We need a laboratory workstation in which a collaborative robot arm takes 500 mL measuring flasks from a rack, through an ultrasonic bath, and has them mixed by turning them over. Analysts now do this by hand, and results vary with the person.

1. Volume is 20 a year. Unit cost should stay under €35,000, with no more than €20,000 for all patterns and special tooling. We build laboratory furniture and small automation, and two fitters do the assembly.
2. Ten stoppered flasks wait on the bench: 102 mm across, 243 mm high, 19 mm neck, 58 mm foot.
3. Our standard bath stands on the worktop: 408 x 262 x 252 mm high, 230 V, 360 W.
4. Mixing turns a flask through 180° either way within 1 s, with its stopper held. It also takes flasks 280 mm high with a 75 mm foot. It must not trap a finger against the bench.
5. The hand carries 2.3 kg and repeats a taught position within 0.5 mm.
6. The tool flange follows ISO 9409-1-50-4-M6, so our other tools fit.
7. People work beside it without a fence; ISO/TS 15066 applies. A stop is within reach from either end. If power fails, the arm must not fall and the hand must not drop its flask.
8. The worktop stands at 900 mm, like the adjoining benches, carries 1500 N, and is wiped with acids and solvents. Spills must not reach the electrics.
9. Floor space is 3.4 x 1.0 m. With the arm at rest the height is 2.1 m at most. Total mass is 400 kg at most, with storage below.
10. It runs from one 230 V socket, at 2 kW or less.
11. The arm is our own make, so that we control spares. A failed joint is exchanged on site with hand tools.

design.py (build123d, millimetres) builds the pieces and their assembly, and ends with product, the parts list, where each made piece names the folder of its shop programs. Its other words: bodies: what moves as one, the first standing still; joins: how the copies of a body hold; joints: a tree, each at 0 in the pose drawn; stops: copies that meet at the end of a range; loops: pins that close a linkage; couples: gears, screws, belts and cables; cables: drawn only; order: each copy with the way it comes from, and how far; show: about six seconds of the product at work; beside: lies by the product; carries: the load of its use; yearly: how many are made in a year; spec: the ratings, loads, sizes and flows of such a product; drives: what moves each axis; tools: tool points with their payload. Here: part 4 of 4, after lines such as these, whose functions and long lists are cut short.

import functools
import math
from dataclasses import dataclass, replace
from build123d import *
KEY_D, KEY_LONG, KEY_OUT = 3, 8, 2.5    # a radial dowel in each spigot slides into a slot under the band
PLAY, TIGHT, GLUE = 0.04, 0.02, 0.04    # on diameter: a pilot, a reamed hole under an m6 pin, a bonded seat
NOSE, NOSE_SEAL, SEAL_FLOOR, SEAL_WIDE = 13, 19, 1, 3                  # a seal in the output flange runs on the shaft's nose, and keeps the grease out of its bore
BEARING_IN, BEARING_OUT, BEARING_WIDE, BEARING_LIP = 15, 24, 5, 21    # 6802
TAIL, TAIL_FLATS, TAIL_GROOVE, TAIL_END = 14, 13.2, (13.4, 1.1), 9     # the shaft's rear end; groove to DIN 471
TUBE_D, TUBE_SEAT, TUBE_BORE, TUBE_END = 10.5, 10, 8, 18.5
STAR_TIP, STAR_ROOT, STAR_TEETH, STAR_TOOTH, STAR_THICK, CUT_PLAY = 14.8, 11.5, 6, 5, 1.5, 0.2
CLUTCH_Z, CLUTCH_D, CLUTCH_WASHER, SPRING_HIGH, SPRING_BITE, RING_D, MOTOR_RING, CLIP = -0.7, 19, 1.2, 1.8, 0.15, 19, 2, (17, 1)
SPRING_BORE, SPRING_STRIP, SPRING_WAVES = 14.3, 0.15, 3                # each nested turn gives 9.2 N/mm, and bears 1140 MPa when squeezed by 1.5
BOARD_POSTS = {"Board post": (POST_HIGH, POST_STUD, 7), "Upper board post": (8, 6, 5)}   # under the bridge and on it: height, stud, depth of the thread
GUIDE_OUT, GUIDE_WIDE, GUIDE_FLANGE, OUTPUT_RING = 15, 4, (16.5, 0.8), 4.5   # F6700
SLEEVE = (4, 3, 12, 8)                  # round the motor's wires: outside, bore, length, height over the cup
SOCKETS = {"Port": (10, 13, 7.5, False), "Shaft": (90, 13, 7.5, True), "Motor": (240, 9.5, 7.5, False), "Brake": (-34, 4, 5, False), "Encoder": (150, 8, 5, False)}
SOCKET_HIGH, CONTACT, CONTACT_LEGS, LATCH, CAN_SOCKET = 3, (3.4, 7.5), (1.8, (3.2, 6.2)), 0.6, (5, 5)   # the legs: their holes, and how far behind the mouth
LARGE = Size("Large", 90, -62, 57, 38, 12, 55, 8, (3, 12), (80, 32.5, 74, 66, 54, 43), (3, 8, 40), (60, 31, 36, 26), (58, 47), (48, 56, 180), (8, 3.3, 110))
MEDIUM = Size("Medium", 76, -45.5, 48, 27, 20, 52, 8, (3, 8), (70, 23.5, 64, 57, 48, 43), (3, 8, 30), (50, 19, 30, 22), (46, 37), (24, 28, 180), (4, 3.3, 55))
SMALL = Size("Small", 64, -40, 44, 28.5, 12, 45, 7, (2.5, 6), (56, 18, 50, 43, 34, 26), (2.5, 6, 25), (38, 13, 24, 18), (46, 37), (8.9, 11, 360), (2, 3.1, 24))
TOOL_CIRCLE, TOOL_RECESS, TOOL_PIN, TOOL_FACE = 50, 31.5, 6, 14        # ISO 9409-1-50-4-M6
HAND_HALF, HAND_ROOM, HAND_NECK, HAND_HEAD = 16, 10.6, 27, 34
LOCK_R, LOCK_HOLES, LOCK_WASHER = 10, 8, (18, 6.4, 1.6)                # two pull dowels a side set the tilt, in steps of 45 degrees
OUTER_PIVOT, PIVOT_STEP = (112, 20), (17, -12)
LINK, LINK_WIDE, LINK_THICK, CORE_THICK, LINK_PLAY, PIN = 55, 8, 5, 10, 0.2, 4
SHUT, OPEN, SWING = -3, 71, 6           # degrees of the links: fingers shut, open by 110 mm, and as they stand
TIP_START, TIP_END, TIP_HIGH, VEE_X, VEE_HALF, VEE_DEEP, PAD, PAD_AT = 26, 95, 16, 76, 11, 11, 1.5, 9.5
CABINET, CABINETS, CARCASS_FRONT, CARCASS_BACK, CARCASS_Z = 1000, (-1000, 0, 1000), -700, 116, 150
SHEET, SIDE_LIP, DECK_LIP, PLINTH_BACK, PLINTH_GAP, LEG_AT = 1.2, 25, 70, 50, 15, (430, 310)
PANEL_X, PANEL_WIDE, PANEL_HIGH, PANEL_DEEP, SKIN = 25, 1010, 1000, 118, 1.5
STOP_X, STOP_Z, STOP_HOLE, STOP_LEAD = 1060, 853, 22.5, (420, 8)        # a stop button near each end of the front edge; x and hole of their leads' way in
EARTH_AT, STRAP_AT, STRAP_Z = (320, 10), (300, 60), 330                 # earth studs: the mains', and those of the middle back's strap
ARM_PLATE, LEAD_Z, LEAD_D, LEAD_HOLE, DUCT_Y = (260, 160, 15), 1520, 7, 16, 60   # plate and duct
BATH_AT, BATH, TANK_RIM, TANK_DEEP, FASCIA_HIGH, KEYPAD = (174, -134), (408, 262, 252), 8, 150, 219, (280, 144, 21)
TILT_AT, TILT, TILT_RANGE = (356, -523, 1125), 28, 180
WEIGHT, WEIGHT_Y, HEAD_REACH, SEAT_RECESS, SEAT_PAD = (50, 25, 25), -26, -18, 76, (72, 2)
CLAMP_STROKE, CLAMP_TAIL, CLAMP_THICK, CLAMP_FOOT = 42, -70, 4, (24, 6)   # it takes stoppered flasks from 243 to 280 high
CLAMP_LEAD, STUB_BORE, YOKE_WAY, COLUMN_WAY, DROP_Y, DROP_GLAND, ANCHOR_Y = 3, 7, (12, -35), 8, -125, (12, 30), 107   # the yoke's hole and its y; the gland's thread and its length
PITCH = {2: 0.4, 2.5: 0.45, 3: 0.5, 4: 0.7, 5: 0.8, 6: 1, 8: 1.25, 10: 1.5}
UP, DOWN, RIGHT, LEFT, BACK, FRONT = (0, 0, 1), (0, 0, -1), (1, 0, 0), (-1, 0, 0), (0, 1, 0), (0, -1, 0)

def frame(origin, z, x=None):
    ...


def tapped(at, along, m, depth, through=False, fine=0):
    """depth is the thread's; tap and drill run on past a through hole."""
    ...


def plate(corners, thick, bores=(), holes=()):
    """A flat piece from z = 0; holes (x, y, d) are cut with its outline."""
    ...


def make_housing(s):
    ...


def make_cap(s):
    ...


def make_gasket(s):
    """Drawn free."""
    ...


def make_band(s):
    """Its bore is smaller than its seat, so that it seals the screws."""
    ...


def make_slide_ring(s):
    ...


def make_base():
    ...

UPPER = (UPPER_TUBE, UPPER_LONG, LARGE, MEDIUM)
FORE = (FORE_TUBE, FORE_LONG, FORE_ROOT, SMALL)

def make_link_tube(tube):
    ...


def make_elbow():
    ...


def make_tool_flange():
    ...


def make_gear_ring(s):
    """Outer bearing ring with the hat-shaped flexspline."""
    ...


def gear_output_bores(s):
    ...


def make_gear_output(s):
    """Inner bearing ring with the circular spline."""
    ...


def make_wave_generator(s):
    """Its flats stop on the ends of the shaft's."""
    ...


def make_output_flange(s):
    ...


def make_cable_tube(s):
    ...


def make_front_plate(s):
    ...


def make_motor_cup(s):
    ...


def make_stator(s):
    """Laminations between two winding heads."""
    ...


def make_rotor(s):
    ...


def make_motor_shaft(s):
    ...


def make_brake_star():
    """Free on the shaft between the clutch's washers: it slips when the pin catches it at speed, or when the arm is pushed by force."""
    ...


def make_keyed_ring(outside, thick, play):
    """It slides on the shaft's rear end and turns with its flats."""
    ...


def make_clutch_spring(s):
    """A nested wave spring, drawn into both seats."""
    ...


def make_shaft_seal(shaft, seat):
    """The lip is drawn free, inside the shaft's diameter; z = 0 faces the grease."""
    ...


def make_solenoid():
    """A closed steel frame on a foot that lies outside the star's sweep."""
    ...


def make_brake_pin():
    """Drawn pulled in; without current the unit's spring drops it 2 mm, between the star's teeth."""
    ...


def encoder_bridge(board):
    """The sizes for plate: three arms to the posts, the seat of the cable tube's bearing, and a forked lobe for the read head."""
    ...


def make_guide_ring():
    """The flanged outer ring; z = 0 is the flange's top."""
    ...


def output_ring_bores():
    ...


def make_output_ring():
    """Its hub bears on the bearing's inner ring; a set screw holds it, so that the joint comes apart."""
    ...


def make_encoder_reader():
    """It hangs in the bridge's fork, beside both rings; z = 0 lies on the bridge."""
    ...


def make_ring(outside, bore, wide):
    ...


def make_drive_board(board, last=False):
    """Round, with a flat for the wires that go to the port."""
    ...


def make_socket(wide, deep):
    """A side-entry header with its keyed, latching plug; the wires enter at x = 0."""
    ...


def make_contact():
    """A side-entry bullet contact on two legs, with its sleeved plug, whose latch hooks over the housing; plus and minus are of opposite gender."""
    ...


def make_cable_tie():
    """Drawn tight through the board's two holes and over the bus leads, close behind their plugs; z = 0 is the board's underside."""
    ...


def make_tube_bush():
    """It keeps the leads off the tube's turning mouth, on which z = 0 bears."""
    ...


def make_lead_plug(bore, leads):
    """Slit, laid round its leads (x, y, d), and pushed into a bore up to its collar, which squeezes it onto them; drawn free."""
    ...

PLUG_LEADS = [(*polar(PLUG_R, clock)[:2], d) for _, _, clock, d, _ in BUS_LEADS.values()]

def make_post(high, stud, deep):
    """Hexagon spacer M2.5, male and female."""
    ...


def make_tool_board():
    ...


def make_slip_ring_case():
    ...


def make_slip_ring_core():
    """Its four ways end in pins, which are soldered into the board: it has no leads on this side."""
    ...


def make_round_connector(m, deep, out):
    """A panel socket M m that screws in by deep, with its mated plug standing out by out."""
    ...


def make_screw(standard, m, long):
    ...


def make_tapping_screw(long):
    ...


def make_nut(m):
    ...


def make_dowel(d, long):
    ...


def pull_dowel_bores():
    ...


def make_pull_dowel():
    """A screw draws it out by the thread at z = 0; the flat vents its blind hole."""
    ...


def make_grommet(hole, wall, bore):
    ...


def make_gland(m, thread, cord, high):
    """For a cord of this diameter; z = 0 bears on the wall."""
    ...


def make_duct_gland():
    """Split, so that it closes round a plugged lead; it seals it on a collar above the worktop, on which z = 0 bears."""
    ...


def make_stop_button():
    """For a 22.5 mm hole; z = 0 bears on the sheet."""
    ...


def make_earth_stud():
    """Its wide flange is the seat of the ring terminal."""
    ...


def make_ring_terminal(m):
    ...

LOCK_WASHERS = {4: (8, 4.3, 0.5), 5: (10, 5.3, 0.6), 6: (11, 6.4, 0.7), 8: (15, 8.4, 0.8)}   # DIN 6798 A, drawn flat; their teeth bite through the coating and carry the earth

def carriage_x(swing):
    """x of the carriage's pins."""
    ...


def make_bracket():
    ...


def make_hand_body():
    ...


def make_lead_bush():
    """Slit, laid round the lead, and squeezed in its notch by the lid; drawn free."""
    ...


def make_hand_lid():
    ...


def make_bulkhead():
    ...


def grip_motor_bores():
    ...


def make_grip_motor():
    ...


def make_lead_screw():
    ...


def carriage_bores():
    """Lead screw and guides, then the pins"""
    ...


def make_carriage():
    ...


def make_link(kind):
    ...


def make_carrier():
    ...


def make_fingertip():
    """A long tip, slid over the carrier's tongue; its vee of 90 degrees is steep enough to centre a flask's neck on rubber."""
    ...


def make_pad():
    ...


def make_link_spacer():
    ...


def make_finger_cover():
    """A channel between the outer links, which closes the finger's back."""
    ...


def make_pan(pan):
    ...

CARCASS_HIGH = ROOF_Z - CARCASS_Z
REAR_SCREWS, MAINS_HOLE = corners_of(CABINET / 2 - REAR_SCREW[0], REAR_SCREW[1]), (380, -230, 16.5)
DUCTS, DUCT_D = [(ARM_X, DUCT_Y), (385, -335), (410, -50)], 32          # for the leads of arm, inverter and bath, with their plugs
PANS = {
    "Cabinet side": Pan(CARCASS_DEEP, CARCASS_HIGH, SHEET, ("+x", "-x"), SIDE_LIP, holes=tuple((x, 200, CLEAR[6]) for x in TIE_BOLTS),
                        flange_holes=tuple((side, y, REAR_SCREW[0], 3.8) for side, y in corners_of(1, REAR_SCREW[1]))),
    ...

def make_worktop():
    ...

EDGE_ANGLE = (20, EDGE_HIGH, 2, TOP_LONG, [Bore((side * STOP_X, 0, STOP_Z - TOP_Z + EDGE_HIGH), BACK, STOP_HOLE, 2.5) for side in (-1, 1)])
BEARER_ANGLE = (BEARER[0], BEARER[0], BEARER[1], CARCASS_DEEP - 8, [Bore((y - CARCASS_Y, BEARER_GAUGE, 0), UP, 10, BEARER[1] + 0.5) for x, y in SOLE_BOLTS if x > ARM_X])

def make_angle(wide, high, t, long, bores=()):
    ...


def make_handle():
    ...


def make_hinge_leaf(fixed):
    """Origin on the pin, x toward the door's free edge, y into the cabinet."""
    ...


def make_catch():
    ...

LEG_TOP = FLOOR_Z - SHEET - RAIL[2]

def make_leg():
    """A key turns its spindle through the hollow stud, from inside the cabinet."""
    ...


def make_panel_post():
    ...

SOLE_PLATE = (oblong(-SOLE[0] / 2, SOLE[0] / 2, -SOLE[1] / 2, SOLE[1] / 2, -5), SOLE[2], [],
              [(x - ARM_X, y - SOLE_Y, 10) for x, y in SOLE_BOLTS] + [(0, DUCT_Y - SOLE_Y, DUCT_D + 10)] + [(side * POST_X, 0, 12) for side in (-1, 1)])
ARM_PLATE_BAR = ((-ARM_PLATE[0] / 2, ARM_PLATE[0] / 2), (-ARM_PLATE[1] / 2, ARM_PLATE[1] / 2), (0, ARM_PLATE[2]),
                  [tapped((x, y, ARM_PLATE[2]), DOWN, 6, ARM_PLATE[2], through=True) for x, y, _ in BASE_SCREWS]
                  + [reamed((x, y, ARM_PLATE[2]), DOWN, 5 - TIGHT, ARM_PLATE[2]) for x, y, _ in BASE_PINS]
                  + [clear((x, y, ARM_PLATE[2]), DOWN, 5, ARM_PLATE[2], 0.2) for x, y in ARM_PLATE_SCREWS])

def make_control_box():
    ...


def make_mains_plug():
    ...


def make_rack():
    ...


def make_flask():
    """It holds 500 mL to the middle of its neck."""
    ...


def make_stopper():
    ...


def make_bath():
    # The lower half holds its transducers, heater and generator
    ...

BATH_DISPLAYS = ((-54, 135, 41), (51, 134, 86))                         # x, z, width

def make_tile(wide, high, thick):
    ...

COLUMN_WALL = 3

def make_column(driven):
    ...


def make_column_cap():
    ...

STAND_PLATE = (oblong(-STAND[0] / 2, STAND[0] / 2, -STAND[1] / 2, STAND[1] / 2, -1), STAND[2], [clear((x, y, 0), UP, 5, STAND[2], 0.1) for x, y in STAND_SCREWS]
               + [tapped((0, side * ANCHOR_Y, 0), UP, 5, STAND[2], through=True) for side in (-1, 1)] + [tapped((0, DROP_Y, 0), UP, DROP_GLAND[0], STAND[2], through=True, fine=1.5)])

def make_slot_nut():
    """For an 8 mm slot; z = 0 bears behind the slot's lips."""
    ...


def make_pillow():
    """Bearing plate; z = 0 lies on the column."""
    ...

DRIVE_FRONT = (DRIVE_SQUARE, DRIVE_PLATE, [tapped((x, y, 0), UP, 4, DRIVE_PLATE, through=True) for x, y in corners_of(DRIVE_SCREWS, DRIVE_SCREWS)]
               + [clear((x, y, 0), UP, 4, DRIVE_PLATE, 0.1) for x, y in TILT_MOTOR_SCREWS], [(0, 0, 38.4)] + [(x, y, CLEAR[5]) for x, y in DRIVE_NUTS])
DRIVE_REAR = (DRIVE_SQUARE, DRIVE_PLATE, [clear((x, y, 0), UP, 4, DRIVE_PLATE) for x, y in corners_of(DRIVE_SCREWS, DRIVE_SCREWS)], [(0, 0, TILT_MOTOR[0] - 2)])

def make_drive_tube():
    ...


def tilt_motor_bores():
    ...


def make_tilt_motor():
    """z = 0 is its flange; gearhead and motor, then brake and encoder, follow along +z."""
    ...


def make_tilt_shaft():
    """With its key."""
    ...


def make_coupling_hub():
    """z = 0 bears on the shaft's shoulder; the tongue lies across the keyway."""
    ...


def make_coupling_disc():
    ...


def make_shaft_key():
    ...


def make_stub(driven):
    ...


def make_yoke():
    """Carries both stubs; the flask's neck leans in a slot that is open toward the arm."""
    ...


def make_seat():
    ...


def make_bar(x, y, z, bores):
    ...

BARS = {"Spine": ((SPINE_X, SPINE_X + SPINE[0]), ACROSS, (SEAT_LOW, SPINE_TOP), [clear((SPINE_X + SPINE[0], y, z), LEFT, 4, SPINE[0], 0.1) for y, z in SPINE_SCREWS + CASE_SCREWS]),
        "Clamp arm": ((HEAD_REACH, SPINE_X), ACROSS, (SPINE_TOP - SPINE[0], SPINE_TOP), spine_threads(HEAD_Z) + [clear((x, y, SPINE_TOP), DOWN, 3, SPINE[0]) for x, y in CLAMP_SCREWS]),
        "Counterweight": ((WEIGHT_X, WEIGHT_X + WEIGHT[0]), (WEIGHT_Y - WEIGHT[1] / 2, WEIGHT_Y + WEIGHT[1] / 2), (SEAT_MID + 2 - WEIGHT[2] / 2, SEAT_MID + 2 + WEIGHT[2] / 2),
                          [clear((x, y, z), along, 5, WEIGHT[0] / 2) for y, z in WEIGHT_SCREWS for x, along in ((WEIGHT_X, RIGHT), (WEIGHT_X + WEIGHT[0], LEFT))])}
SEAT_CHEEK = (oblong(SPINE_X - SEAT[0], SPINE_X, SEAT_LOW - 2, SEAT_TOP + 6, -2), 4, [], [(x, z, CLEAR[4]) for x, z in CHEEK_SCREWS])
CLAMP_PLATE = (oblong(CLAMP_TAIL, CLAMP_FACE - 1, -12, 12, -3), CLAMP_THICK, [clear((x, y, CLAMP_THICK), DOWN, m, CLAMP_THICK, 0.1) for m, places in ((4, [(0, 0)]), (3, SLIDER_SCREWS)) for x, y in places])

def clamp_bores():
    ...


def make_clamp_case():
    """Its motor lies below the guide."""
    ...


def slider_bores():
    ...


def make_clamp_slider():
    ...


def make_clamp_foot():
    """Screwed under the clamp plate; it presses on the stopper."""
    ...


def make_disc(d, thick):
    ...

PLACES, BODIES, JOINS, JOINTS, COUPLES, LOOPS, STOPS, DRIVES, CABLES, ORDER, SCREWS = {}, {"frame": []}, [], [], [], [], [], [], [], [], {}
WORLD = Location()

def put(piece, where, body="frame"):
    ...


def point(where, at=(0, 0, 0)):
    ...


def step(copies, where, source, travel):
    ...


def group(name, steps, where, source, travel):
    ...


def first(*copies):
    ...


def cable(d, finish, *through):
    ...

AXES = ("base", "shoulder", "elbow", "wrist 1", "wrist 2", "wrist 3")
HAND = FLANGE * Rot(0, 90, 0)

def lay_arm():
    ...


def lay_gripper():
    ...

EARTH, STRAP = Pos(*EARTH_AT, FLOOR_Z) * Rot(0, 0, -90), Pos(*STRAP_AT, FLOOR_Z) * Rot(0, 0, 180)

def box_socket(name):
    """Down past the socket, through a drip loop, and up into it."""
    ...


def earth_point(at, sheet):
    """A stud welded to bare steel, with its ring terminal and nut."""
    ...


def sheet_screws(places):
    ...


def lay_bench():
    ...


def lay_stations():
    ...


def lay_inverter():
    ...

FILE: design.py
def lay_rear():
    """The cabinets are closed once arm and inverter are wired; only rack, flasks and bath come after."""
    middle = CARCASS_Z + CARCASS_HIGH / 2
    exit_, plug = (MAINS_HOLE[0], CARCASS_BACK, middle - MAINS_HOLE[1]), frame((650, 300, 18), RIGHT, BACK)
    gland, (left, centre, right) = frame(exit_, BACK), (put("Cabinet back", frame((c, CARCASS_BACK, middle), BACK, RIGHT)) for c in CABINETS)
    strap = frame((STRAP_AT[0] + 40, CARCASS_BACK, STRAP_Z), FRONT, LEFT)
    inlet = [first(centre), step(put("Mains gland", gland * Pos(0, 0, SHEET)), gland, UP, 15), step(put("Gland nut", gland * Pos(0, 0, -5)), gland, DOWN, 15), *earth_point(strap, centre)]
    ORDER.extend([step([left, right], WORLD, BACK, 20), *group("middle back", inlet, WORLD, BACK, 30),
                  *sheet_screws([(c + x, CARCASS_BACK + SHEET, middle + z) for c in CABINETS for x, z in REAR_SCREWS]), step(put("Mains plug", plug), WORLD, UP, 40)])
    cable(8, "black rubber", ("frame", plug, (0, 0, 0), DOWN), ("frame", WORLD, (exit_[0], 220, 250), UP), ("frame", WORLD, (exit_[0], 160, exit_[2]), FRONT), ("frame", WORLD, (exit_[0], 100, exit_[2]), FRONT),
          *box_socket("mains"))
    cable(3.5, "green plastic", ("frame", STRAP, (18, 0, 2.5), RIGHT), ("frame", WORLD, (STRAP_AT[0] - 90, 75, STRAP_Z - 50), UP), ("frame", strap, (18, 0, 2.5), LEFT))


lay_bench()
lay_arm()
lay_gripper()
lay_inverter()
lay_rear()
lay_stations()


def copies(piece, shape):
    return [where * shape for where in PLACES[piece]]


def screw_copies(piece):
    return copies(piece, make_screw(*SCREWS[piece]))


if __name__ == "__main__":
    assembly = Compound(children=[
        *copies("Cabinet side", make_pan(PANS["Cabinet side"])),  # Cabinet side
        *copies("Cabinet floor", make_pan(PANS["Cabinet floor"])),  # Cabinet floor
        *copies("Cabinet roof", make_pan(PANS["Cabinet roof"])),  # Cabinet roof
        *copies("Middle roof", make_pan(PANS["Middle roof"])),  # Middle roof
        *copies("Leg rail", make_pan(PANS["Leg rail"])),  # Leg rail
        *copies("Cabinet back", make_pan(PANS["Cabinet back"])),  # Cabinet back
        *copies("Plinth", make_pan(PANS["Plinth"])),  # Plinth
        *copies("Left door", make_pan(PANS["Left door"])),  # Left door
        *copies("Right door", make_pan(PANS["Right door"])),  # Right door
        *copies("Panel front", make_pan(PANS["Panel front"])),  # Panel front
        *copies("Panel top", make_pan(PANS["Panel top"])),  # Panel top
        *copies("Panel back", make_pan(PANS["Panel back"])),  # Panel back
        *copies("Worktop", make_worktop()),  # Worktop
        *copies("Front edge", make_angle(*EDGE_ANGLE)),  # Front edge
        *copies("Handle", make_handle()),  # Handle
        *copies("Hinge frame leaf", make_hinge_leaf(True)),  # Hinge frame leaf
        *copies("Hinge door leaf", make_hinge_leaf(False)),  # Hinge door leaf
        *copies("Door catch", make_catch()),  # Door catch
        *copies("Levelling leg", make_leg()),  # Levelling leg
        *copies("Bearer", make_angle(*BEARER_ANGLE)),  # Bearer
        *copies("Sole plate", plate(*SOLE_PLATE)),  # Sole plate
        *copies("Panel post", make_panel_post()),  # Panel post
        *copies("Arm plate", make_bar(*ARM_PLATE_BAR)),  # Arm plate
        *copies("Control box", make_control_box()),  # Control box
        *copies("Mains plug", make_mains_plug()),  # Mains plug
        *copies("Panel grommet", make_grommet(LEAD_HOLE, SKIN, 12)),  # Panel grommet
        *copies("Lead grommet", make_grommet(STOP_LEAD[1], SHEET, 4.5)),  # Lead grommet
        *copies("Mains gland", make_gland(16, 8, 8, 22)),  # Mains gland
        *copies("Gland nut", make_ring(22, 16, 5)),  # Gland nut
        *copies("Stop button", make_stop_button()),  # Stop button
        *copies("Stop button nut", make_ring(28, 22, 4)),  # Stop button nut
        *copies("Earth stud", make_earth_stud()),  # Earth stud
        *copies("Earth terminal", make_ring_terminal(6)),  # Earth terminal
        *copies("Base earth terminal", make_ring_terminal(3)),  # Base earth terminal
        *copies("Duct gland", make_duct_gland()),  # Duct gland
        *copies("Column gland", make_gland(*DROP_GLAND, CLAMP_LEAD, 14)),  # Column gland
        *copies("Column grommet", make_grommet(COLUMN_WAY, COLUMN_WALL, 4.5)),  # Column grommet
        *copies("Stub plug", make_lead_plug(STUB_BORE, [(0, 0, CLAMP_LEAD)])),  # Stub plug
        *copies("Duct nut", make_ring(41, DUCT_D, 6)),  # Duct nut
        *copies("Base", make_base()),  # Base
        *copies("Base band", make_band(LARGE)),  # Base band
        *copies("Base gland", make_gland(12, 8, LEAD_D, 14)),  # Base gland
        *copies("Upper arm tube", make_link_tube(UPPER)),  # Upper arm tube
        *copies("Elbow bend", make_elbow()),  # Elbow bend
        *copies("Forearm tube", make_link_tube(FORE)),  # Forearm tube
        *copies("Tool flange", make_tool_flange()),  # Tool flange
        *copies("Tool board", make_tool_board()),  # Tool board
        *copies("Tool connector", make_round_connector(8, 7, 8)),  # Tool connector
        *copies("Large housing", make_housing(LARGE)),  # Large housing
        *copies("Large cap", make_cap(LARGE)),  # Large cap
        *copies("Large gasket", make_gasket(LARGE)),  # Large gasket
        *copies("Large band", make_band(LARGE)),  # Large band
        *copies("Large slide ring", make_slide_ring(LARGE)),  # Large slide ring
        *copies("Large output flange", make_output_flange(LARGE)),  # Large output flange
        *copies("Large cable tube", make_cable_tube(LARGE)),  # Large cable tube
        *copies("Large gear ring", make_gear_ring(LARGE)),  # Large gear ring
        *copies("Large gear output", make_gear_output(LARGE)),  # Large gear output
        *copies("Large wave generator", make_wave_generator(LARGE)),  # Large wave generator
        *copies("Large front plate", make_front_plate(LARGE)),  # Large front plate
        *copies("Large motor cup", make_motor_cup(LARGE)),  # Large motor cup
        *copies("Large stator", make_stator(LARGE)),  # Large stator
        *copies("Large rotor", make_rotor(LARGE)),  # Large rotor
        *copies("Large motor shaft", make_motor_shaft(LARGE)),  # Large motor shaft
        *copies("Large clutch spring", make_clutch_spring(LARGE)),  # Large clutch spring
        *copies("Medium housing", make_housing(MEDIUM)),  # Medium housing
        *copies("Medium cap", make_cap(MEDIUM)),  # Medium cap
        *copies("Medium gasket", make_gasket(MEDIUM)),  # Medium gasket
        *copies("Medium band", make_band(MEDIUM)),  # Medium band
        *copies("Medium slide ring", make_slide_ring(MEDIUM)),  # Medium slide ring
        *copies("Medium output flange", make_output_flange(MEDIUM)),  # Medium output flange
        *copies("Medium cable tube", make_cable_tube(MEDIUM)),  # Medium cable tube
        *copies("Medium gear ring", make_gear_ring(MEDIUM)),  # Medium gear ring
        *copies("Medium gear output", make_gear_output(MEDIUM)),  # Medium gear output
        *copies("Medium wave generator", make_wave_generator(MEDIUM)),  # Medium wave generator
        *copies("Medium front plate", make_front_plate(MEDIUM)),  # Medium front plate
        *copies("Medium motor cup", make_motor_cup(MEDIUM)),  # Medium motor cup
        *copies("Medium stator", make_stator(MEDIUM)),  # Medium stator
        *copies("Medium rotor", make_rotor(MEDIUM)),  # Medium rotor
        *copies("Medium motor shaft", make_motor_shaft(MEDIUM)),  # Medium motor shaft
        *copies("Medium clutch spring", make_clutch_spring(MEDIUM)),  # Medium clutch spring
        *copies("Small housing", make_housing(SMALL)),  # Small housing
        *copies("Small cap", make_cap(SMALL)),  # Small cap
        *copies("Small gasket", make_gasket(SMALL)),  # Small gasket
        *copies("Small band", make_band(SMALL)),  # Small band
        *copies("Small slide ring", make_slide_ring(SMALL)),  # Small slide ring
        *copies("Small output flange", make_output_flange(SMALL)),  # Small output flange
        *copies("Small cable tube", make_cable_tube(SMALL)),  # Small cable tube
        *copies("Small gear ring", make_gear_ring(SMALL)),  # Small gear ring
        *copies("Small gear output", make_gear_output(SMALL)),  # Small gear output
        *copies("Small wave generator", make_wave_generator(SMALL)),  # Small wave generator
        *copies("Small front plate", make_front_plate(SMALL)),  # Small front plate
        *copies("Small motor cup", make_motor_cup(SMALL)),  # Small motor cup
        *copies("Small stator", make_stator(SMALL)),  # Small stator
        *copies("Small rotor", make_rotor(SMALL)),  # Small rotor
        *copies("Small motor shaft", make_motor_shaft(SMALL)),  # Small motor shaft
        *copies("Small clutch spring", make_clutch_spring(SMALL)),  # Small clutch spring
        *copies("Bearing outer ring", make_ring(BEARING_OUT, 18, BEARING_WIDE)),  # Bearing outer ring
        *copies("Bearing inner ring", make_ring(17.9, BEARING_IN, BEARING_WIDE)),  # Bearing inner ring
        *copies("Shaft seal", make_shaft_seal(BEARING_IN, BEARING_LIP)),  # Shaft seal

        *copies("Nose seal", make_shaft_seal(NOSE, NOSE_SEAL)),  # Nose seal
        *copies("Tube bush", make_tube_bush()),  # Tube bush
        *copies("Lead plug", make_lead_plug(TUBE_BORE, PLUG_LEADS)),  # Lead plug
        *copies("Cable tie", make_cable_tie()),  # Cable tie
        *copies("Seam key", make_dowel(KEY_D, KEY_LONG)),  # Seam key
        *copies("Clutch washer", make_keyed_ring(CLUTCH_D, CLUTCH_WASHER, CUT_PLAY)),  # Clutch washer
        *copies("Retaining ring", make_ring(CLIP[0], TAIL_GROOVE[0], CLIP[1])),  # Retaining ring
        *copies("Lead sleeve", make_ring(SLEEVE[0] - GLUE, *SLEEVE[1:3])),  # Lead sleeve
        *copies("Large encoder bridge", plate(*encoder_bridge(LARGE.board))),  # Large encoder bridge
        *copies("Small encoder bridge", plate(*encoder_bridge(SMALL.board))),  # Small encoder bridge
        *copies("Guide outer ring", make_guide_ring()),  # Guide outer ring
        *copies("Guide inner ring", make_ring(12.4, TUBE_SEAT, GUIDE_WIDE)),  # Guide inner ring
        *copies("Brake star", make_brake_star()),  # Brake star
        *copies("Brake solenoid", make_solenoid()),  # Brake solenoid
        *copies("Brake pin", make_brake_pin()),  # Brake pin
        *copies("Motor encoder ring", make_keyed_ring(RING_D, MOTOR_RING, PLAY)),  # Motor encoder ring
        *copies("Output encoder ring", make_output_ring()),  # Output encoder ring
        *copies("Encoder reader", make_encoder_reader()),  # Encoder reader
        *copies("Board post", make_post(*BOARD_POSTS["Board post"])),  # Board post
        *copies("Upper board post", make_post(*BOARD_POSTS["Upper board post"])),  # Upper board post
        *copies("Large drive board", make_drive_board(LARGE.board)),  # Large drive board
        *copies("Small drive board", make_drive_board(SMALL.board)),  # Small drive board
        *copies("Slip ring drive board", make_drive_board(SMALL.board, last=True)),  # Slip ring drive board
        *copies("Plus contact", make_contact()),  # Plus contact
        *copies("Minus contact", make_contact()),  # Minus contact
        *copies("CAN socket", make_socket(*CAN_SOCKET)),  # CAN socket
        *copies("Motor socket", make_socket(*SOCKETS["Motor"][1:3])),  # Motor socket
        *copies("Large motor socket", make_socket(*SOCKETS["Port"][1:3])),  # Large motor socket
        *copies("Brake socket", make_socket(*SOCKETS["Brake"][1:3])),  # Brake socket
        *copies("Encoder socket", make_socket(*SOCKETS["Encoder"][1:3])),  # Encoder socket
        *copies("Slip ring case", make_slip_ring_case()),  # Slip ring case
        *copies("Slip ring core", make_slip_ring_core()),  # Slip ring core
        *copies("Gripper bracket", make_bracket()),  # Gripper bracket
        *copies("Gripper body", make_hand_body()),  # Gripper body
        *copies("Gripper lid", make_hand_lid()),  # Gripper lid
        *copies("Gripper bulkhead", make_bulkhead()),  # Gripper bulkhead
        *copies("Grip motor", make_grip_motor()),  # Grip motor
        *copies("Lead screw", make_lead_screw()),  # Lead screw
        *copies("Carriage", make_carriage()),  # Carriage
        *copies("Outer link", make_link("outer")),  # Outer link
        *copies("Inner link", make_link("inner")),  # Inner link
        *copies("Push link", make_link("push")),  # Push link
        *copies("Link spacer", make_link_spacer()),  # Link spacer
        *copies("Finger cover", make_finger_cover()),  # Finger cover
        *copies("Finger carrier", make_carrier()),  # Finger carrier
        *copies("Fingertip", make_fingertip()),  # Fingertip
        *copies("Finger pad", make_pad()),  # Finger pad
        *copies("Guide pin", make_dowel(3, 30)),  # Guide pin
        *copies("Pivot pin", make_dowel(PIN, 2 * HAND_HALF)),  # Pivot pin
        *copies("Link pin", make_dowel(PIN, 20)),  # Link pin
        *copies("Base pin", make_dowel(5, 20)),  # Base pin
        *copies("Rack pin", make_dowel(5, 20)),  # Rack pin
        *copies("Tool pin", make_dowel(TOOL_PIN, 12)),  # Tool pin
        *copies("Lock pin", make_pull_dowel()),  # Lock pin
        *copies("Plate pin", make_dowel(5, 16)),  # Plate pin
        *copies("Flask rack", make_rack()),  # Flask rack
        *copies("Flask", make_flask()),  # Flask
        *copies("Stopper", make_stopper()),  # Stopper
        *copies("Bath", make_bath()),  # Bath
        *copies("Bath fascia", make_tile(BATH[0] - 4, FASCIA_HIGH, 1)),  # Bath fascia
        *copies("Bath keypad", make_tile(*KEYPAD[:2], 0.5)),  # Bath keypad
        *copies("Heat display", make_tile(BATH_DISPLAYS[0][2], 27, 0.5)),  # Heat display
        *copies("Time display", make_tile(BATH_DISPLAYS[1][2], 27, 0.5)),  # Time display
        *copies("Bath key", make_tile(22, 13, 1)),  # Bath key
        *copies("Bath start key", make_tile(26, 17, 1)),  # Bath start key
        *copies("Bath lamp", make_disc(4, 0.8)),  # Bath lamp
        *copies("Inverter plate", plate(*STAND_PLATE)),  # Inverter plate
        *copies("Drive column", make_column(True)),  # Drive column
        *copies("Idle column", make_column(False)),  # Idle column
        *copies("Column cap", make_column_cap()),  # Column cap
        *copies("Slot nut", make_slot_nut()),  # Slot nut
        *copies("Bearing plate", make_pillow()),  # Bearing plate
        *copies("Drive front plate", plate(*DRIVE_FRONT)),  # Drive front plate
        *copies("Drive housing", make_drive_tube()),  # Drive housing
        *copies("Drive rear plate", plate(*DRIVE_REAR)),  # Drive rear plate
        *copies("Tilt motor", make_tilt_motor()),  # Tilt motor
        *copies("Tilt motor shaft", make_tilt_shaft()),  # Tilt motor shaft
        *copies("Coupling hub", make_coupling_hub()),  # Coupling hub
        *copies("Coupling disc", make_coupling_disc()),  # Coupling disc
        *copies("Shaft key", make_shaft_key()),  # Shaft key
        *copies("Drive stub", make_stub(True)),  # Drive stub
        *copies("Idle stub", make_stub(False)),  # Idle stub
        *copies("Cradle yoke", make_yoke()),  # Cradle yoke
        *copies("Cradle seat", make_seat()),  # Cradle seat
        *copies("Seat pad", make_disc(*SEAT_PAD)),  # Seat pad
        *copies("Seat cheek", plate(*SEAT_CHEEK)),  # Seat cheek
        *copies("Lead bush", make_lead_bush()),  # Lead bush
        *copies("Clamp plate", plate(*CLAMP_PLATE)),  # Clamp plate
        *copies("Clamp foot", make_clamp_foot()),  # Clamp foot
        *copies("Spine", make_bar(*BARS["Spine"])),  # Spine
        *copies("Clamp arm", make_bar(*BARS["Clamp arm"])),  # Clamp arm
        *copies("Counterweight", make_bar(*BARS["Counterweight"])),  # Counterweight
        *copies("Clamp actuator", make_clamp_case()),  # Clamp actuator
        *copies("Clamp slider", make_clamp_slider()),  # Clamp slider
        *copies("Tapping screw", make_tapping_screw(16)),  # Tapping screw
        *copies("Sheet screw", make_tapping_screw(9.5)),  # Sheet screw
        *copies("Nut M6", make_nut(6)),  # Nut M6
        *copies("Nut M8", make_nut(8)),  # Nut M8
        *copies("Nut M10", make_nut(10)),  # Nut M10
        *copies("Large washer M6", make_ring(*LOCK_WASHER)),  # Large washer M6
        *copies("Lock washer M4", make_ring(*LOCK_WASHERS[4])),  # Lock washer M4
        *copies("Lock washer M5", make_ring(*LOCK_WASHERS[5])),  # Lock washer M5
        *copies("Lock washer M6", make_ring(*LOCK_WASHERS[6])),  # Lock washer M6
        *copies("Lock washer M8", make_ring(*LOCK_WASHERS[8])),  # Lock washer M8
        *screw_copies("Button screw M3x10"),  # Button screw M3x10
        *screw_copies("Button screw M4x12"),  # Button screw M4x12
        *screw_copies("Button screw M4x8"),  # Button screw M4x8
        *screw_copies("Button screw M6x12"),  # Button screw M6x12
        *screw_copies("Button screw M6x18"),  # Button screw M6x18
        *screw_copies("Cap screw M2.5x10"),  # Cap screw M2.5x10
        *screw_copies("Cap screw M2.5x25"),  # Cap screw M2.5x25
        *screw_copies("Cap screw M2.5x5"),  # Cap screw M2.5x5
        *screw_copies("Cap screw M2.5x6"),  # Cap screw M2.5x6
        *screw_copies("Cap screw M2.5x8"),  # Cap screw M2.5x8
        *screw_copies("Cap screw M2x5"),  # Cap screw M2x5
        *screw_copies("Cap screw M2x6"),  # Cap screw M2x6
        *screw_copies("Cap screw M3x16"),  # Cap screw M3x16
        *screw_copies("Cap screw M3x30"),  # Cap screw M3x30
        *screw_copies("Cap screw M3x40"),  # Cap screw M3x40
        *screw_copies("Cap screw M3x6"),  # Cap screw M3x6
        *screw_copies("Cap screw M3x8"),  # Cap screw M3x8
        *screw_copies("Cap screw M4x12"),  # Cap screw M4x12
        *screw_copies("Cap screw M4x65"),  # Cap screw M4x65
        *screw_copies("Cap screw M5x12"),  # Cap screw M5x12
        *screw_copies("Cap screw M5x30"),  # Cap screw M5x30
        *screw_copies("Cap screw M5x60"),  # Cap screw M5x60
        *screw_copies("Cap screw M6x12"),  # Cap screw M6x12
        *screw_copies("Cap screw M6x30"),  # Cap screw M6x30
        *screw_copies("Cap screw M8x50"),  # Cap screw M8x50
        *screw_copies("Set screw M2x4"),  # Set screw M2x4
        *screw_copies("Sunk screw M2.5x10"),  # Sunk screw M2.5x10
        *screw_copies("Sunk screw M2.5x8"),  # Sunk screw M2.5x8
        *screw_copies("Sunk screw M3x10"),  # Sunk screw M3x10
        *screw_copies("Sunk screw M3x12"),  # Sunk screw M3x12
        *screw_copies("Sunk screw M3x8"),  # Sunk screw M3x8
        *screw_copies("Sunk screw M4x12"),  # Sunk screw M4x12
        *screw_copies("Sunk screw M4x20"),  # Sunk screw M4x20
        *screw_copies("Sunk screw M4x8"),  # Sunk screw M4x8
        *screw_copies("Sunk screw M5x16"),  # Sunk screw M5x16
        *screw_copies("Sunk screw M5x20"),  # Sunk screw M5x20
    ])


# ================================================================ product
AL, CAST, BENT, STEEL = "aluminium 6061-T6", "aluminium A356", "steel DC01", "mild steel S235"
GREY, WHITE, ORANGE, CABINET_GREY, PANEL_GREY, BLACK = "#5f6263 paint", "#e9eaea paint", "#e8683c paint", "#7d7f7e paint", "#b4b4b2 paint", "#1c1d1f paint"
SILVER, DARK = "anodised aluminium", "#4a4d4e paint"


def threads(*bores):
    """The tapped holes among these bores."""
    return [{"male": False, "d": b.tap, "pitch": b.fine or PITCH[b.tap], "from": list(b.at), "to": list(Vector(b.at) + Vector(b.along) * b.tap_depth)} for some in bores for b in some if b.tap]


def male(d, z0, z1, fine=0):
    return {"male": True, "d": d, "pitch": fine or PITCH[d], "from": [0, 0, z0], "to": [0, 0, z1]}


def made(name, material, finish, folder=None):
    return {name: {"folder": (folder or name).lower().replace(" ", "_"), "material": material, "finish": finish}}


def bought(name, what, finish, material, grams, **more):
    return {name: {"bought": what, "finish": finish, "material": material, "grams": grams, **more}}


PIECES = {name: {"bought": f"{standard} M{m:g}x{long}"} for name, (standard, m, long) in SCREWS.items()}
PIECES |= {name: {"bought": what} for name, what in {
    "Tapping screw": "TAPPING 4.8x16", "Sheet screw": "TAPPING 4.8x9.5", "Nut M6": "ISO4032 M6", "Nut M8": "ISO4032 M8", "Nut M10": "ISO4032 M10",
    "Guide pin": "ISO2338 3x30", "Pivot pin": "ISO2338 4x32", "Link pin": "ISO2338 4x20", "Base pin": "ISO2338 5x20", "Rack pin": "ISO2338 5x20",
    "Seam key": "ISO2338 3x8", "Tool pin": "ISO2338 6x12", "Plate pin": "ISO2338 5x16", "Bearing outer ring": "BEARING 6802", "Bearing inner ring": "BEARING 6802"}.items()}
for name in PANS:
    PIECES |= made(name, BENT, PANEL_GREY if name.startswith("Panel") else CABINET_GREY)
for entry in (("Worktop", "phenolic laminate", "#efeeea plastic"), ("Front edge", "aluminium 6063-T6", "#0b0c10 paint"), ("Handle", "structural steel S355", "#8f9190 paint"), ("Bearer", STEEL, CABINET_GREY),
              ("Sole plate", STEEL, CABINET_GREY),
              ("Panel post", STEEL, CABINET_GREY), ("Arm plate", AL, SILVER), ("Base", AL, WHITE), ("Base band", "rubber EPDM", "#e9eaea rubber", "Large band"), ("Upper arm tube", AL, WHITE),
              ("Elbow bend", CAST, GREY), ("Forearm tube", AL, WHITE), ("Tool flange", AL, WHITE), ("Brake star", "stainless spring steel 301", "stainless steel"),
              ("Clutch washer", "phosphor bronze", "bronze"), ("Large encoder bridge", AL, "aluminium"), ("Small encoder bridge", AL, "aluminium"),
              ("Large drive board", "FR4", "green"), ("Small drive board", "FR4", "green"), ("Slip ring drive board", "FR4", "green"), ("Tool board", "FR4", "green"),
              ("Gripper bracket", AL, DARK), ("Gripper body", AL, WHITE), ("Gripper lid", AL, WHITE), ("Gripper bulkhead", AL, "aluminium"), ("Carriage", "brass C360", "brass"),
              ("Outer link", AL, SILVER), ("Inner link", AL, SILVER), ("Push link", AL, SILVER), ("Link spacer", "acetal (POM)", "white plastic"), ("Finger carrier", AL, SILVER),
              ("Finger cover", "PA12", "white plastic"), ("Fingertip", "PA12", "#3a3c3d plastic"), ("Finger pad", "rubber NBR", "black rubber"), ("Flask rack", AL, "#565b5c paint"),
              ("Inverter plate", AL, "#333536 paint"), ("Drive column", "aluminium 6063-T6", SILVER), ("Idle column", "aluminium 6063-T6", SILVER), ("Column cap", "PA12", "black plastic"),
              ("Bearing plate", AL, SILVER), ("Drive front plate", AL, BLACK), ("Drive housing", "aluminium 6063-T6", BLACK), ("Drive rear plate", AL, BLACK),
              ("Drive stub", "stainless steel 303", "stainless steel"), ("Idle stub", "stainless steel 303", "stainless steel"), ("Cradle yoke", AL, SILVER), ("Cradle seat", AL, SILVER),
              ("Seat pad", "rubber NBR", "black rubber"), ("Seat cheek", AL, SILVER), ("Spine", AL, SILVER), ("Clamp arm", AL, SILVER), ("Counterweight", STEEL, DARK), ("Clamp plate", AL, "#333536 paint")):
    PIECES |= made(*entry)
# size, gear, its grams (ring, output, wave generator), motor, its grams (stator, rotor)
for s, gear, gear_grams, motor, motor_grams in ((LARGE, 17, (330, 240, 40), "60 x 37, 48 V, 3500 rpm, 0.68 Nm, 5.4 A, 6.4 A peak", (395, 108)),
                                                (MEDIUM, "17 short", (210, 170, 40), "50 x 25, 48 V, 3500 rpm, 0.35 Nm, 2.8 A, 3.2 A peak", (160, 48)),
                                                (SMALL, 11, (110, 95, 15), "38 x 19, 48 V, 7000 rpm, 0.13 Nm, 2.1 A, 3 A peak", (65, 20))):
    for piece, material, finish in (("housing", CAST, GREY), ("cap", "PA12", ORANGE), ("band", "rubber EPDM", "black rubber"), ("slide ring", "acetal (POM)", "black plastic"), ("output flange", AL, "aluminium"),
                                    ("gasket", "foam", "black rubber"), ("cable tube", "stainless steel 304", "stainless steel"), ("front plate", AL, "aluminium"), ("motor cup", AL, "aluminium"), ("motor shaft", "alloy steel 42CrMo4", "steel")):
        PIECES |= made(f"{s.name} {piece}", material, finish)
    PIECES |= bought(f"{s.name} clutch spring", f"nested wave spring {CLUTCH_D} x {SPRING_BORE}, {s.spring[0]} turns of {SPRING_STRIP} strip, {SPRING_WAVES} waves, {s.spring[2]} N at {SPRING_HIGH} mm, {s.spring[1]} mm free",
                     "stainless steel", "stainless spring steel 301", round(s.spring[0] * SPRING_STRIP, 1), flexible=True)
    unit = f"strain wave reducer size {gear}, 100:1, hollow, with crossed roller bearing and lip seal"
    PIECES |= bought(f"{s.name} gear ring", unit, "steel", "steel", gear_grams[0]) | bought(f"{s.name} wave generator", unit, "steel", "steel", gear_grams[2])
    PIECES |= bought(f"{s.name} gear output", unit, "steel", "steel", gear_grams[1], threads=threads(gear_output_bores(s)))
    PIECES |= bought(f"{s.name} stator", f"frameless brushless motor {motor}", "copper", "steel", motor_grams[0]) | bought(f"{s.name} rotor", f"frameless brushless motor {motor}", "blackened steel", "steel", motor_grams[1])
SOLENOID, SLIP_RING, HINGE = "spring-return brake solenoid with pin, 2 mm stroke, closed frame, 48 V, 7 W to pull and 1 W to hold", "ribbed capsule slip ring 8 mm with solder pins, 4 ways, 48 V 2 A", "weld-on cabinet hinge 48 mm, opens 110 degrees"
GRIP_DRIVE, TILT_DRIVE = "brushless gear motor 20 mm, 24 V 25 W, 0.3 Nm, 720 rpm, with driver, encoder, thrust bearing and lead screw M6", "stepper gear motor NEMA 23, 10:1, 24 V 2 A, with power-off brake (3 Nm at the shaft) and multi-turn absolute encoder"
GUIDE, COUPLING = "flanged ball bearing F6700 2RS, 10 x 15 x 4", "Oldham coupling 30 x 33, 7 Nm, 12 mm bores with keyways"
CLAMP_DRIVE, CLEANER = "linear actuator 24 V 5 W, 40 N, 45 mm, self-locking, with ball-guided slider", "ultrasonic cleaner 15 L, 230 V 360 W, 40 kHz"
for entry, more in (
        (("Hinge frame leaf", HINGE, "#8f9190 paint", "steel", 25), {}), (("Hinge door leaf", HINGE, "#8f9190 paint", "steel", 12), {}),
        (("Door catch", "bonded magnetic door catch 40 x 12, 30 N", "white plastic", "ABS", 12), {}),
        (("Levelling leg", "levelling cabinet leg 220 mm, -10 to +20, set from above by a 5 mm key through its hollow M10 stud", "black plastic", "steel", 280), {"threads": [male(10, LEG_TOP, LEG_TOP + 14)]}),
        (("Control box", "robot control box 230 V 1200 W: fuse, residual current breaker, supplies 48 V 20 A (26 A peak) and 24 V 4 A, brake chopper, stepper drivers, fused outlet, "
          "dual-channel safety relay with delayed contacts and pre-charge of the 48 V bus", "light grey paint", "steel", 12000), {}),
        (("Mains plug", "earthed mains plug 230 V 16 A", "black plastic", "PVC", 50), {}),
        (("Panel grommet", "rubber grommet 16 mm", "#c9c9c7 rubber", "rubber", 1), {}), (("Lead grommet", "rubber grommet 8 mm", "black rubber", "rubber", 0.4), {}),
        (("Mains gland", "cable gland M16 x 1.5 with cord grip, for 5 to 10 mm", "black plastic", "PA6", 7), {"threads": [male(16, 0, -8, 1.5)]}),
        (("Gland nut", "lock nut M16 x 1.5", "black plastic", "PA6", 1.5), {"threads": threads([tapped((0, 0, 0), UP, 16, 5, fine=1.5)])}),
        (("Stop button", "emergency stop button 22 mm, 13.5 deep, two break contacts, 24 V", "red plastic", "PA6", 20), {"threads": [male(22, 0, -7, 1)]}),
        (("Stop button nut", "ring nut M22 x 1", "black plastic", "PA6", 2), {"threads": threads([tapped((0, 0, 0), UP, 22, 4, fine=1)])}),
        (("Earth stud", "earthing weld stud M6 x 10 with 16 mm flange, left bare", "copper", "steel", 3.5), {"threads": [male(6, 1, 10)]}),
        (("Earth terminal", "toothed ring terminal M6, 2.5 mm2", "zinc steel", "copper", 2), {}), (("Base earth terminal", "toothed ring terminal M3, 2.5 mm2", "zinc steel", "copper", 1), {}),
        *(((f"Lock washer M{m}", f"serrated lock washer DIN 6798 A {sizes[1]}", "zinc steel", "steel", round(0.006 * (sizes[0] ** 2 - sizes[1] ** 2) * sizes[2], 2)), {}) for m, sizes in LOCK_WASHERS.items()),
        (("Large washer M6", "large washer ISO 7093 M6", "zinc steel", "steel", 2.8), {}),
        (("Duct gland", "split cable gland M32 x 1.5, IP66, with sealing washer and insert for one lead of 7 mm", "#efeeea plastic", "PA6", 35), {"threads": [male(DUCT_D, 0, -30, 1.5)]}),
        (("Column gland", "long-thread cable gland M12 x 1.5 x 30, IP66, with sealing washer and cord grip, for 2 to 5 mm", "black plastic", "PA6", 6), {"threads": [male(DROP_GLAND[0], 0, -DROP_GLAND[1], 1.5)]}),
        (("Column grommet", "rubber grommet 8 mm, for a 3 mm wall", "black rubber", "rubber", 0.5), {}),
        (("Stub plug", "slit rubber cable plug with collar, for a 7 mm bore and one lead of 3 mm", "black rubber", "rubber", 0.5), {}),
        (("Lead plug", "slit rubber cable plug with collar, for an 8 mm bore and three leads", "black rubber", "rubber", 0.5), {}),
        (("Tube bush", "flanged polymer bush 7 x 8 x 8", "white plastic", "acetal (POM)", 0.2), {}), (("Cable tie", "cable tie 1.8 x 71", "white plastic", "PA6", 0.1), {"flexible": True}),
        (("Lock pin", "pull dowel 4 h7 x 16, hardened, with M2.5 thread and vent flat", "steel", "steel", 1.3), {"threads": threads(pull_dowel_bores())}),
        (("Duct nut", "lock nut M32 x 1.5", "#efeeea plastic", "PA6", 4), {"threads": threads([tapped((0, 0, 0), UP, DUCT_D, 6, fine=1.5)])}),
        (("Lead bush", "slit rubber cable bush 6 x 6.7, for 4 mm", "black rubber", "rubber", 0.1), {}),
        (("Base gland", "low cable gland M12 x 1.5 with cord grip, for 4 to 7 mm", "white plastic", "PA6", 3), {"threads": [male(12, 0, -8, 1.5)]}),
        (("Tool connector", "round panel connector M8 with keyed plug, 8 ways, 24 V 2 A", "nickel", "brass", 5), {"threads": [male(8, 0, -7, 1)]}),
        (("Shaft seal", "radial shaft seal 15 x 21 x 3", "black rubber", "rubber NBR", 1), {}), (("Nose seal", "radial shaft seal 13 x 19 x 3", "black rubber", "rubber NBR", 0.9), {}),
        (("Retaining ring", "spiral retaining ring for a 14 mm shaft, 1 thick", "blackened steel", "spring steel", 0.7), {"flexible": True}), (("Lead sleeve", "nylon spacer tube 4 x 3 x 12", "white plastic", "PA6", 0.1), {}),
        (("Guide outer ring", GUIDE, "steel", "steel", 1.3), {}), (("Guide inner ring", GUIDE, "steel", "steel", 0.8), {}),
        (("Brake solenoid", SOLENOID, "zinc steel", "steel", 10), {}), (("Brake pin", SOLENOID, "steel", "steel", 1.7), {}),
        (("Motor encoder ring", "inductive encoder ring 19 x 14 on a steel hub with flats, 14 bit", "dark grey plastic", "steel", 2), {}),
        (("Output encoder ring", "absolute inductive encoder ring 19 x 10 on a hub for a set screw, 20 bit", "dark grey plastic", "aluminium", 2.5), {"threads": threads(output_ring_bores())}),
        (("Encoder reader", "dual inductive encoder read head 3.3 V", "black plastic", "PBT-GF30", 2), {}),
        *(((name, f"hexagon spacer M2.5 x {high}, male and female", "brass", "brass", round(0.14 * high, 1)), {"threads": [male(2.5, 0, -stud), *threads([tapped((0, 0, high), DOWN, 2.5, deep)])]})
          for name, (high, stud, deep) in BOARD_POSTS.items()),
        (("Plus contact", "2 mm bullet socket for a board, on two legs, with its sleeved, latching plug, 30 A", "red plastic", "PA6", 0.5), {}),
        (("Minus contact", "2 mm bullet pin for a board, on two legs, with its sleeved, latching socket, 30 A", "black plastic", "PA6", 0.5), {}),
        (("CAN socket", "header and keyed plug 1.0 mm, 3 ways", "white plastic", "PA6", 0.1), {}), (("Motor socket", "locking header and keyed plug 1.5 mm, 3 ways, 3.5 A", "white plastic", "PA6", 0.4), {}),
        (("Large motor socket", "locking header and keyed plug 2.0 mm, 4 ways, 6.5 A", "white plastic", "PA6", 0.6), {}),
        (("Brake socket", "header and keyed plug 1.0 mm, 2 ways", "white plastic", "PA6", 0.1), {}), (("Encoder socket", "header and keyed plug 1.0 mm, 6 ways", "white plastic", "PA6", 0.2), {}),
        (("Slip ring case", SLIP_RING, "black plastic", "PC", 2), {}), (("Slip ring core", SLIP_RING, "black plastic", "PC", 2), {}),
        (("Grip motor", GRIP_DRIVE, "blackened steel", "steel", 85), {"threads": threads(grip_motor_bores())}), (("Lead screw", GRIP_DRIVE, "steel", "steel", 7), {"threads": [male(6, 2.2, 30)]}),
        (("Flask", "flat-bottomed measuring flask 500 mL, 102 x 236, socket 14/23", "clear", "glass", 150), {"prop": True}), (("Stopper", "flask stopper 14/23", "#dcdcdc plastic", "PP", 4), {"prop": True}),
        (("Bath", CLEANER, "stainless steel", "stainless steel 304", 7500), {}), (("Bath fascia", CLEANER, "#c0343f plastic", "PET", 110), {}), (("Bath keypad", CLEANER, "#868d8f plastic", "PET", 25), {}),
        (("Heat display", CLEANER, "black plastic", "PC", 1), {}), (("Time display", CLEANER, "black plastic", "PC", 2), {}),
        (("Bath key", CLEANER, "#555b5d plastic", "PET", 0.4), {}), (("Bath start key", CLEANER, "#e0504c plastic", "PET", 0.6), {}), (("Bath lamp", CLEANER, "#3a2224 plastic", "PC", 0.1), {}),
        (("Slot nut", "slot nut M5 for 8 mm slots", "zinc steel", "steel", 9), {"threads": threads([tapped((0, 0, 0), DOWN, 5, 6)])}),
        (("Tilt motor", TILT_DRIVE, BLACK, "steel", 1500), {"threads": threads(tilt_motor_bores())}), (("Tilt motor shaft", TILT_DRIVE, "steel", "steel", 38), {}),
        (("Coupling hub", COUPLING, "aluminium", "aluminium", 19), {}), (("Coupling disc", COUPLING, "black plastic", "acetal (POM)", 8), {}),
        (("Shaft key", "parallel key DIN 6885 B 4 x 4 x 8", "steel", "steel", 1), {}),
        (("Clamp actuator", CLAMP_DRIVE, "#b9babb paint", "aluminium", 190), {"threads": threads(clamp_bores())}), (("Clamp slider", CLAMP_DRIVE, "aluminium", "aluminium", 28), {"threads": threads(slider_bores())}),
        (("Clamp foot", "rubber-faced thrust pad 24 mm, M4", "black rubber", "aluminium", 5), {"threads": threads([tapped((0, 0, 0), DOWN, 4, CLAMP_FOOT[1])])})):
    PIECES |= bought(*entry, **more)
PIECES["Carriage"]["threads"] = threads(*carriage_bores())

# Every flask is taken from the side with the hand level, so that the fingers' vees stand upright along its neck. The rack is emptied from the front, the right flask of each pair first.
# The taught waypoints: axes 1 to 6 on the way to the rack; then lift and swing of the flask, and axes 1 to 6, on the way into the bath.
REACH = [(17, -30, -46, -5, 22, 35), (93, -35, -120, -76, -32, 51), (101.6, -58.4, -169, -136.8, -23.7, 76.6), (98.1, -45.8, -147.6, -131.8, -38.3, 65.5), (84.5, -42.5, -132.8, -140.2, -49.4, 58)]
CARRY = [(14, 0, 85.2, -44.6, -137.6, -141.3, -46.1, 60), (24, 1.5, 90.1, -48.1, -142.2, -139.3, -46.7, 64.7), (34, 3, 95.3, -51.4, -146.1, -136.3, -47.5, 69.1),
         (44, 4.5, 100.8, -54.5, -149.2, -132.4, -48.4, 73.4), (54, 6, 106.9, -57.3, -151.6, -127.4, -49.2, 77.5), (65, 7.5, 113.6, -59.9, -153.6, -121.5, -49.5, 81.4),
         (76, 9, 120.9, -62.1, -154.9, -114.5, -49.6, 84.9), (85, 10.5, 128.5, -63.5, -155.3, -106.9, -49.6, 87.7), (96, 12.5, 138.7, -64.4, -154.6, -96.2, -49.7, 90.6),
         (108, 15, 150.3, -63.9, -152.3, -83.4, -50.8, 93.2), (120, 17.5, 160.3, -62.4, -149.3, -71.8, -52.3, 95.1), (135, 20, 169.7, -60.6, -146.6, -60.8, -53.1, 96.4),
         (157, 22.5, 179.7, -58.8, -144.4, -49.3, -53.1, 97.2), (185, 25, 189.9, -56.7, -142, -37.7, -52.8, 97.6), (213, 27.5, 198.8, -54, -139.7, -27.2, -53, 97.5),
         (232, 30, 204.8, -50.7, -138.4, -19.6, -54.5, 96.9), (248, 33, 209.8, -46.5, -137.8, -12.8, -57.2, 96.1), (259, 36, 213.2, -42.3, -137.9, -7.7, -60.8, 95.3),
         (262, 40, 215.8, -36.4, -139.9, -3.9, -66.6, 93.7), (262, 44, 217.6, -30, -142.6, -1.4, -72.6, 92.1), (262, 48, 218.5, -22.6, -144.4, 0.9, -78.8, 91.7),
         (262, 52, 218.4, -14.2, -144.3, 3.9, -84.8, 93.3), (262, 56, 217.4, -4.6, -141.9, 8.3, -90, 96.9), (262, 58, 216.4, 0.7, -139.5, 11.3, -92.1, 99.5),
         (262, 60, 214.9, 6.3, -136.2, 14.9, -93.6, 102.8), (218, 60, 209.8, 5.7, -136.1, 8, -95.6, 98.6), (169, 60, 203.1, 5.9, -133.6, 1.5, -96.9, 95.5),
         (120, 60, 195.2, 7.5, -127.7, -2.8, -97.4, 94.9)]
LET_GO, HOLD = (round(carriage_x(swing) - carriage_x(SWING), 2) for swing in (14, 2.1))
MIX = (-TILT_RANGE - TILT, TILT_RANGE - TILT)
SHOW = [{"move": dict(zip(AXES, row), grip=LET_GO, tilt=MIX[0] * (k + 1) / len(REACH)), "seconds": seconds, "steady": True} for k, (row, seconds) in enumerate(zip(REACH, (0.5, 0.7, 0.6, 0.35, 0.35)))]
SHOW += [{"move": {"grip": HOLD}, "seconds": 0.3}]
SHOW += [{"move": dict(zip(("sample.slide", "sample.turn", *AXES), row), tilt=round(MIX[0] + 2 * TILT_RANGE * (k + 1) / len(CARRY), 1)), "seconds": 0.12, "steady": True}
         for k, row in enumerate(CARRY)]
SHOW += [{"move": {"tilt": 0}, "seconds": 0.6}, {"move": {"clamp": CLAMP_STROKE}, "seconds": 0.3}]

product = {
    "name": "Collaborative laboratory workstation",
    "yearly": 20,
    "pieces": PIECES,
    "bodies": BODIES,
    "joins": JOINS,
    "joints": JOINTS,
    "stops": STOPS,
    "loops": LOOPS,
    "couples": COUPLES,
    "drives": DRIVES,   # the ranges are the joints' own; the controller keeps the arm off the panel, the stations and itself
    "tools": [{"on": "Fingertip-1", "at": point(HAND, (OUTER_PIVOT[0] + LINK + VEE_X, 0, 0)), "payload_kg": 2.3}],   # 3 kg at the flange with the gripper
    # 230 V, 7 A: mains plug to the control box (1200 W), whose fused outlet feeds the bath (1.6 A). Cords and leads of several cores are each drawn as one cable
    # Earth: green wire from the box to its stud on the middle cabinet, and a strap to the back that the cord enters by; serrated washers under the tie bolts, the panel frame's bolts
    #   and the screws of backs and skins carry it on. The arm has a green core of its own, to a screw in the base.
    # 48 V, 20 A, 26 A peak (all six joints at once take 20 A at rated torque and speed, 25 A at peak): control box, through its safety relay and the arm's lead, to the base's board;
    #   then red and black, 2 mm2 in PTFE, from board to board, with the white CAN pair beside them; their plugs latch, and each twisting run is held at both ends.
    #   Each joint's drive board feeds its motor (three phases from a gate driver and six MOSFETs; 6.4 A peak in the large joints, 3.2 A in the others)
    #   and brake solenoid (red and black; 146 mA to pull, then 55 mA pulsed), and reads both encoders (grey lead, 3.3 V).
    # 24 V, 2 A: tool board, behind the 2 A slip ring of axis 6 (0.9 A at 48 V, fused at 1.6 A on the drive board ahead of the ring), through the tool connector to the gripper's motor (1.6 A peak), which has its own driver.
    # 24 V, 4 A: control box, through the same relay, to the inverter's stepper with brake and encoder (one lead, 2.3 A) and, through the hollow idle stub, to its clamp actuator (0.2 A).
    # 24 V, two channels: both stop buttons to the control box. Stop category 1: the drives ramp down, the relay cuts their supply after 0.5 s, and all brakes fall in.
    #   If the mains fails in motion, the pins catch the stars and the clutches slip, at 56, 28 and 12 Nm at the joints.
    "cables": CABLES,
    "order": ORDER,
    "show": SHOW,
    "carries": [{"on": ["Worktop-1"], "newtons": 1500}],
    "beside": ["Mains plug-1"],
    "spec": {"grams": 330000, "volts": 230, "watts": 1560, "mates": [["Tool flange-1", "PCD 50"], ["Base-1", "PCD 110"]]},
}
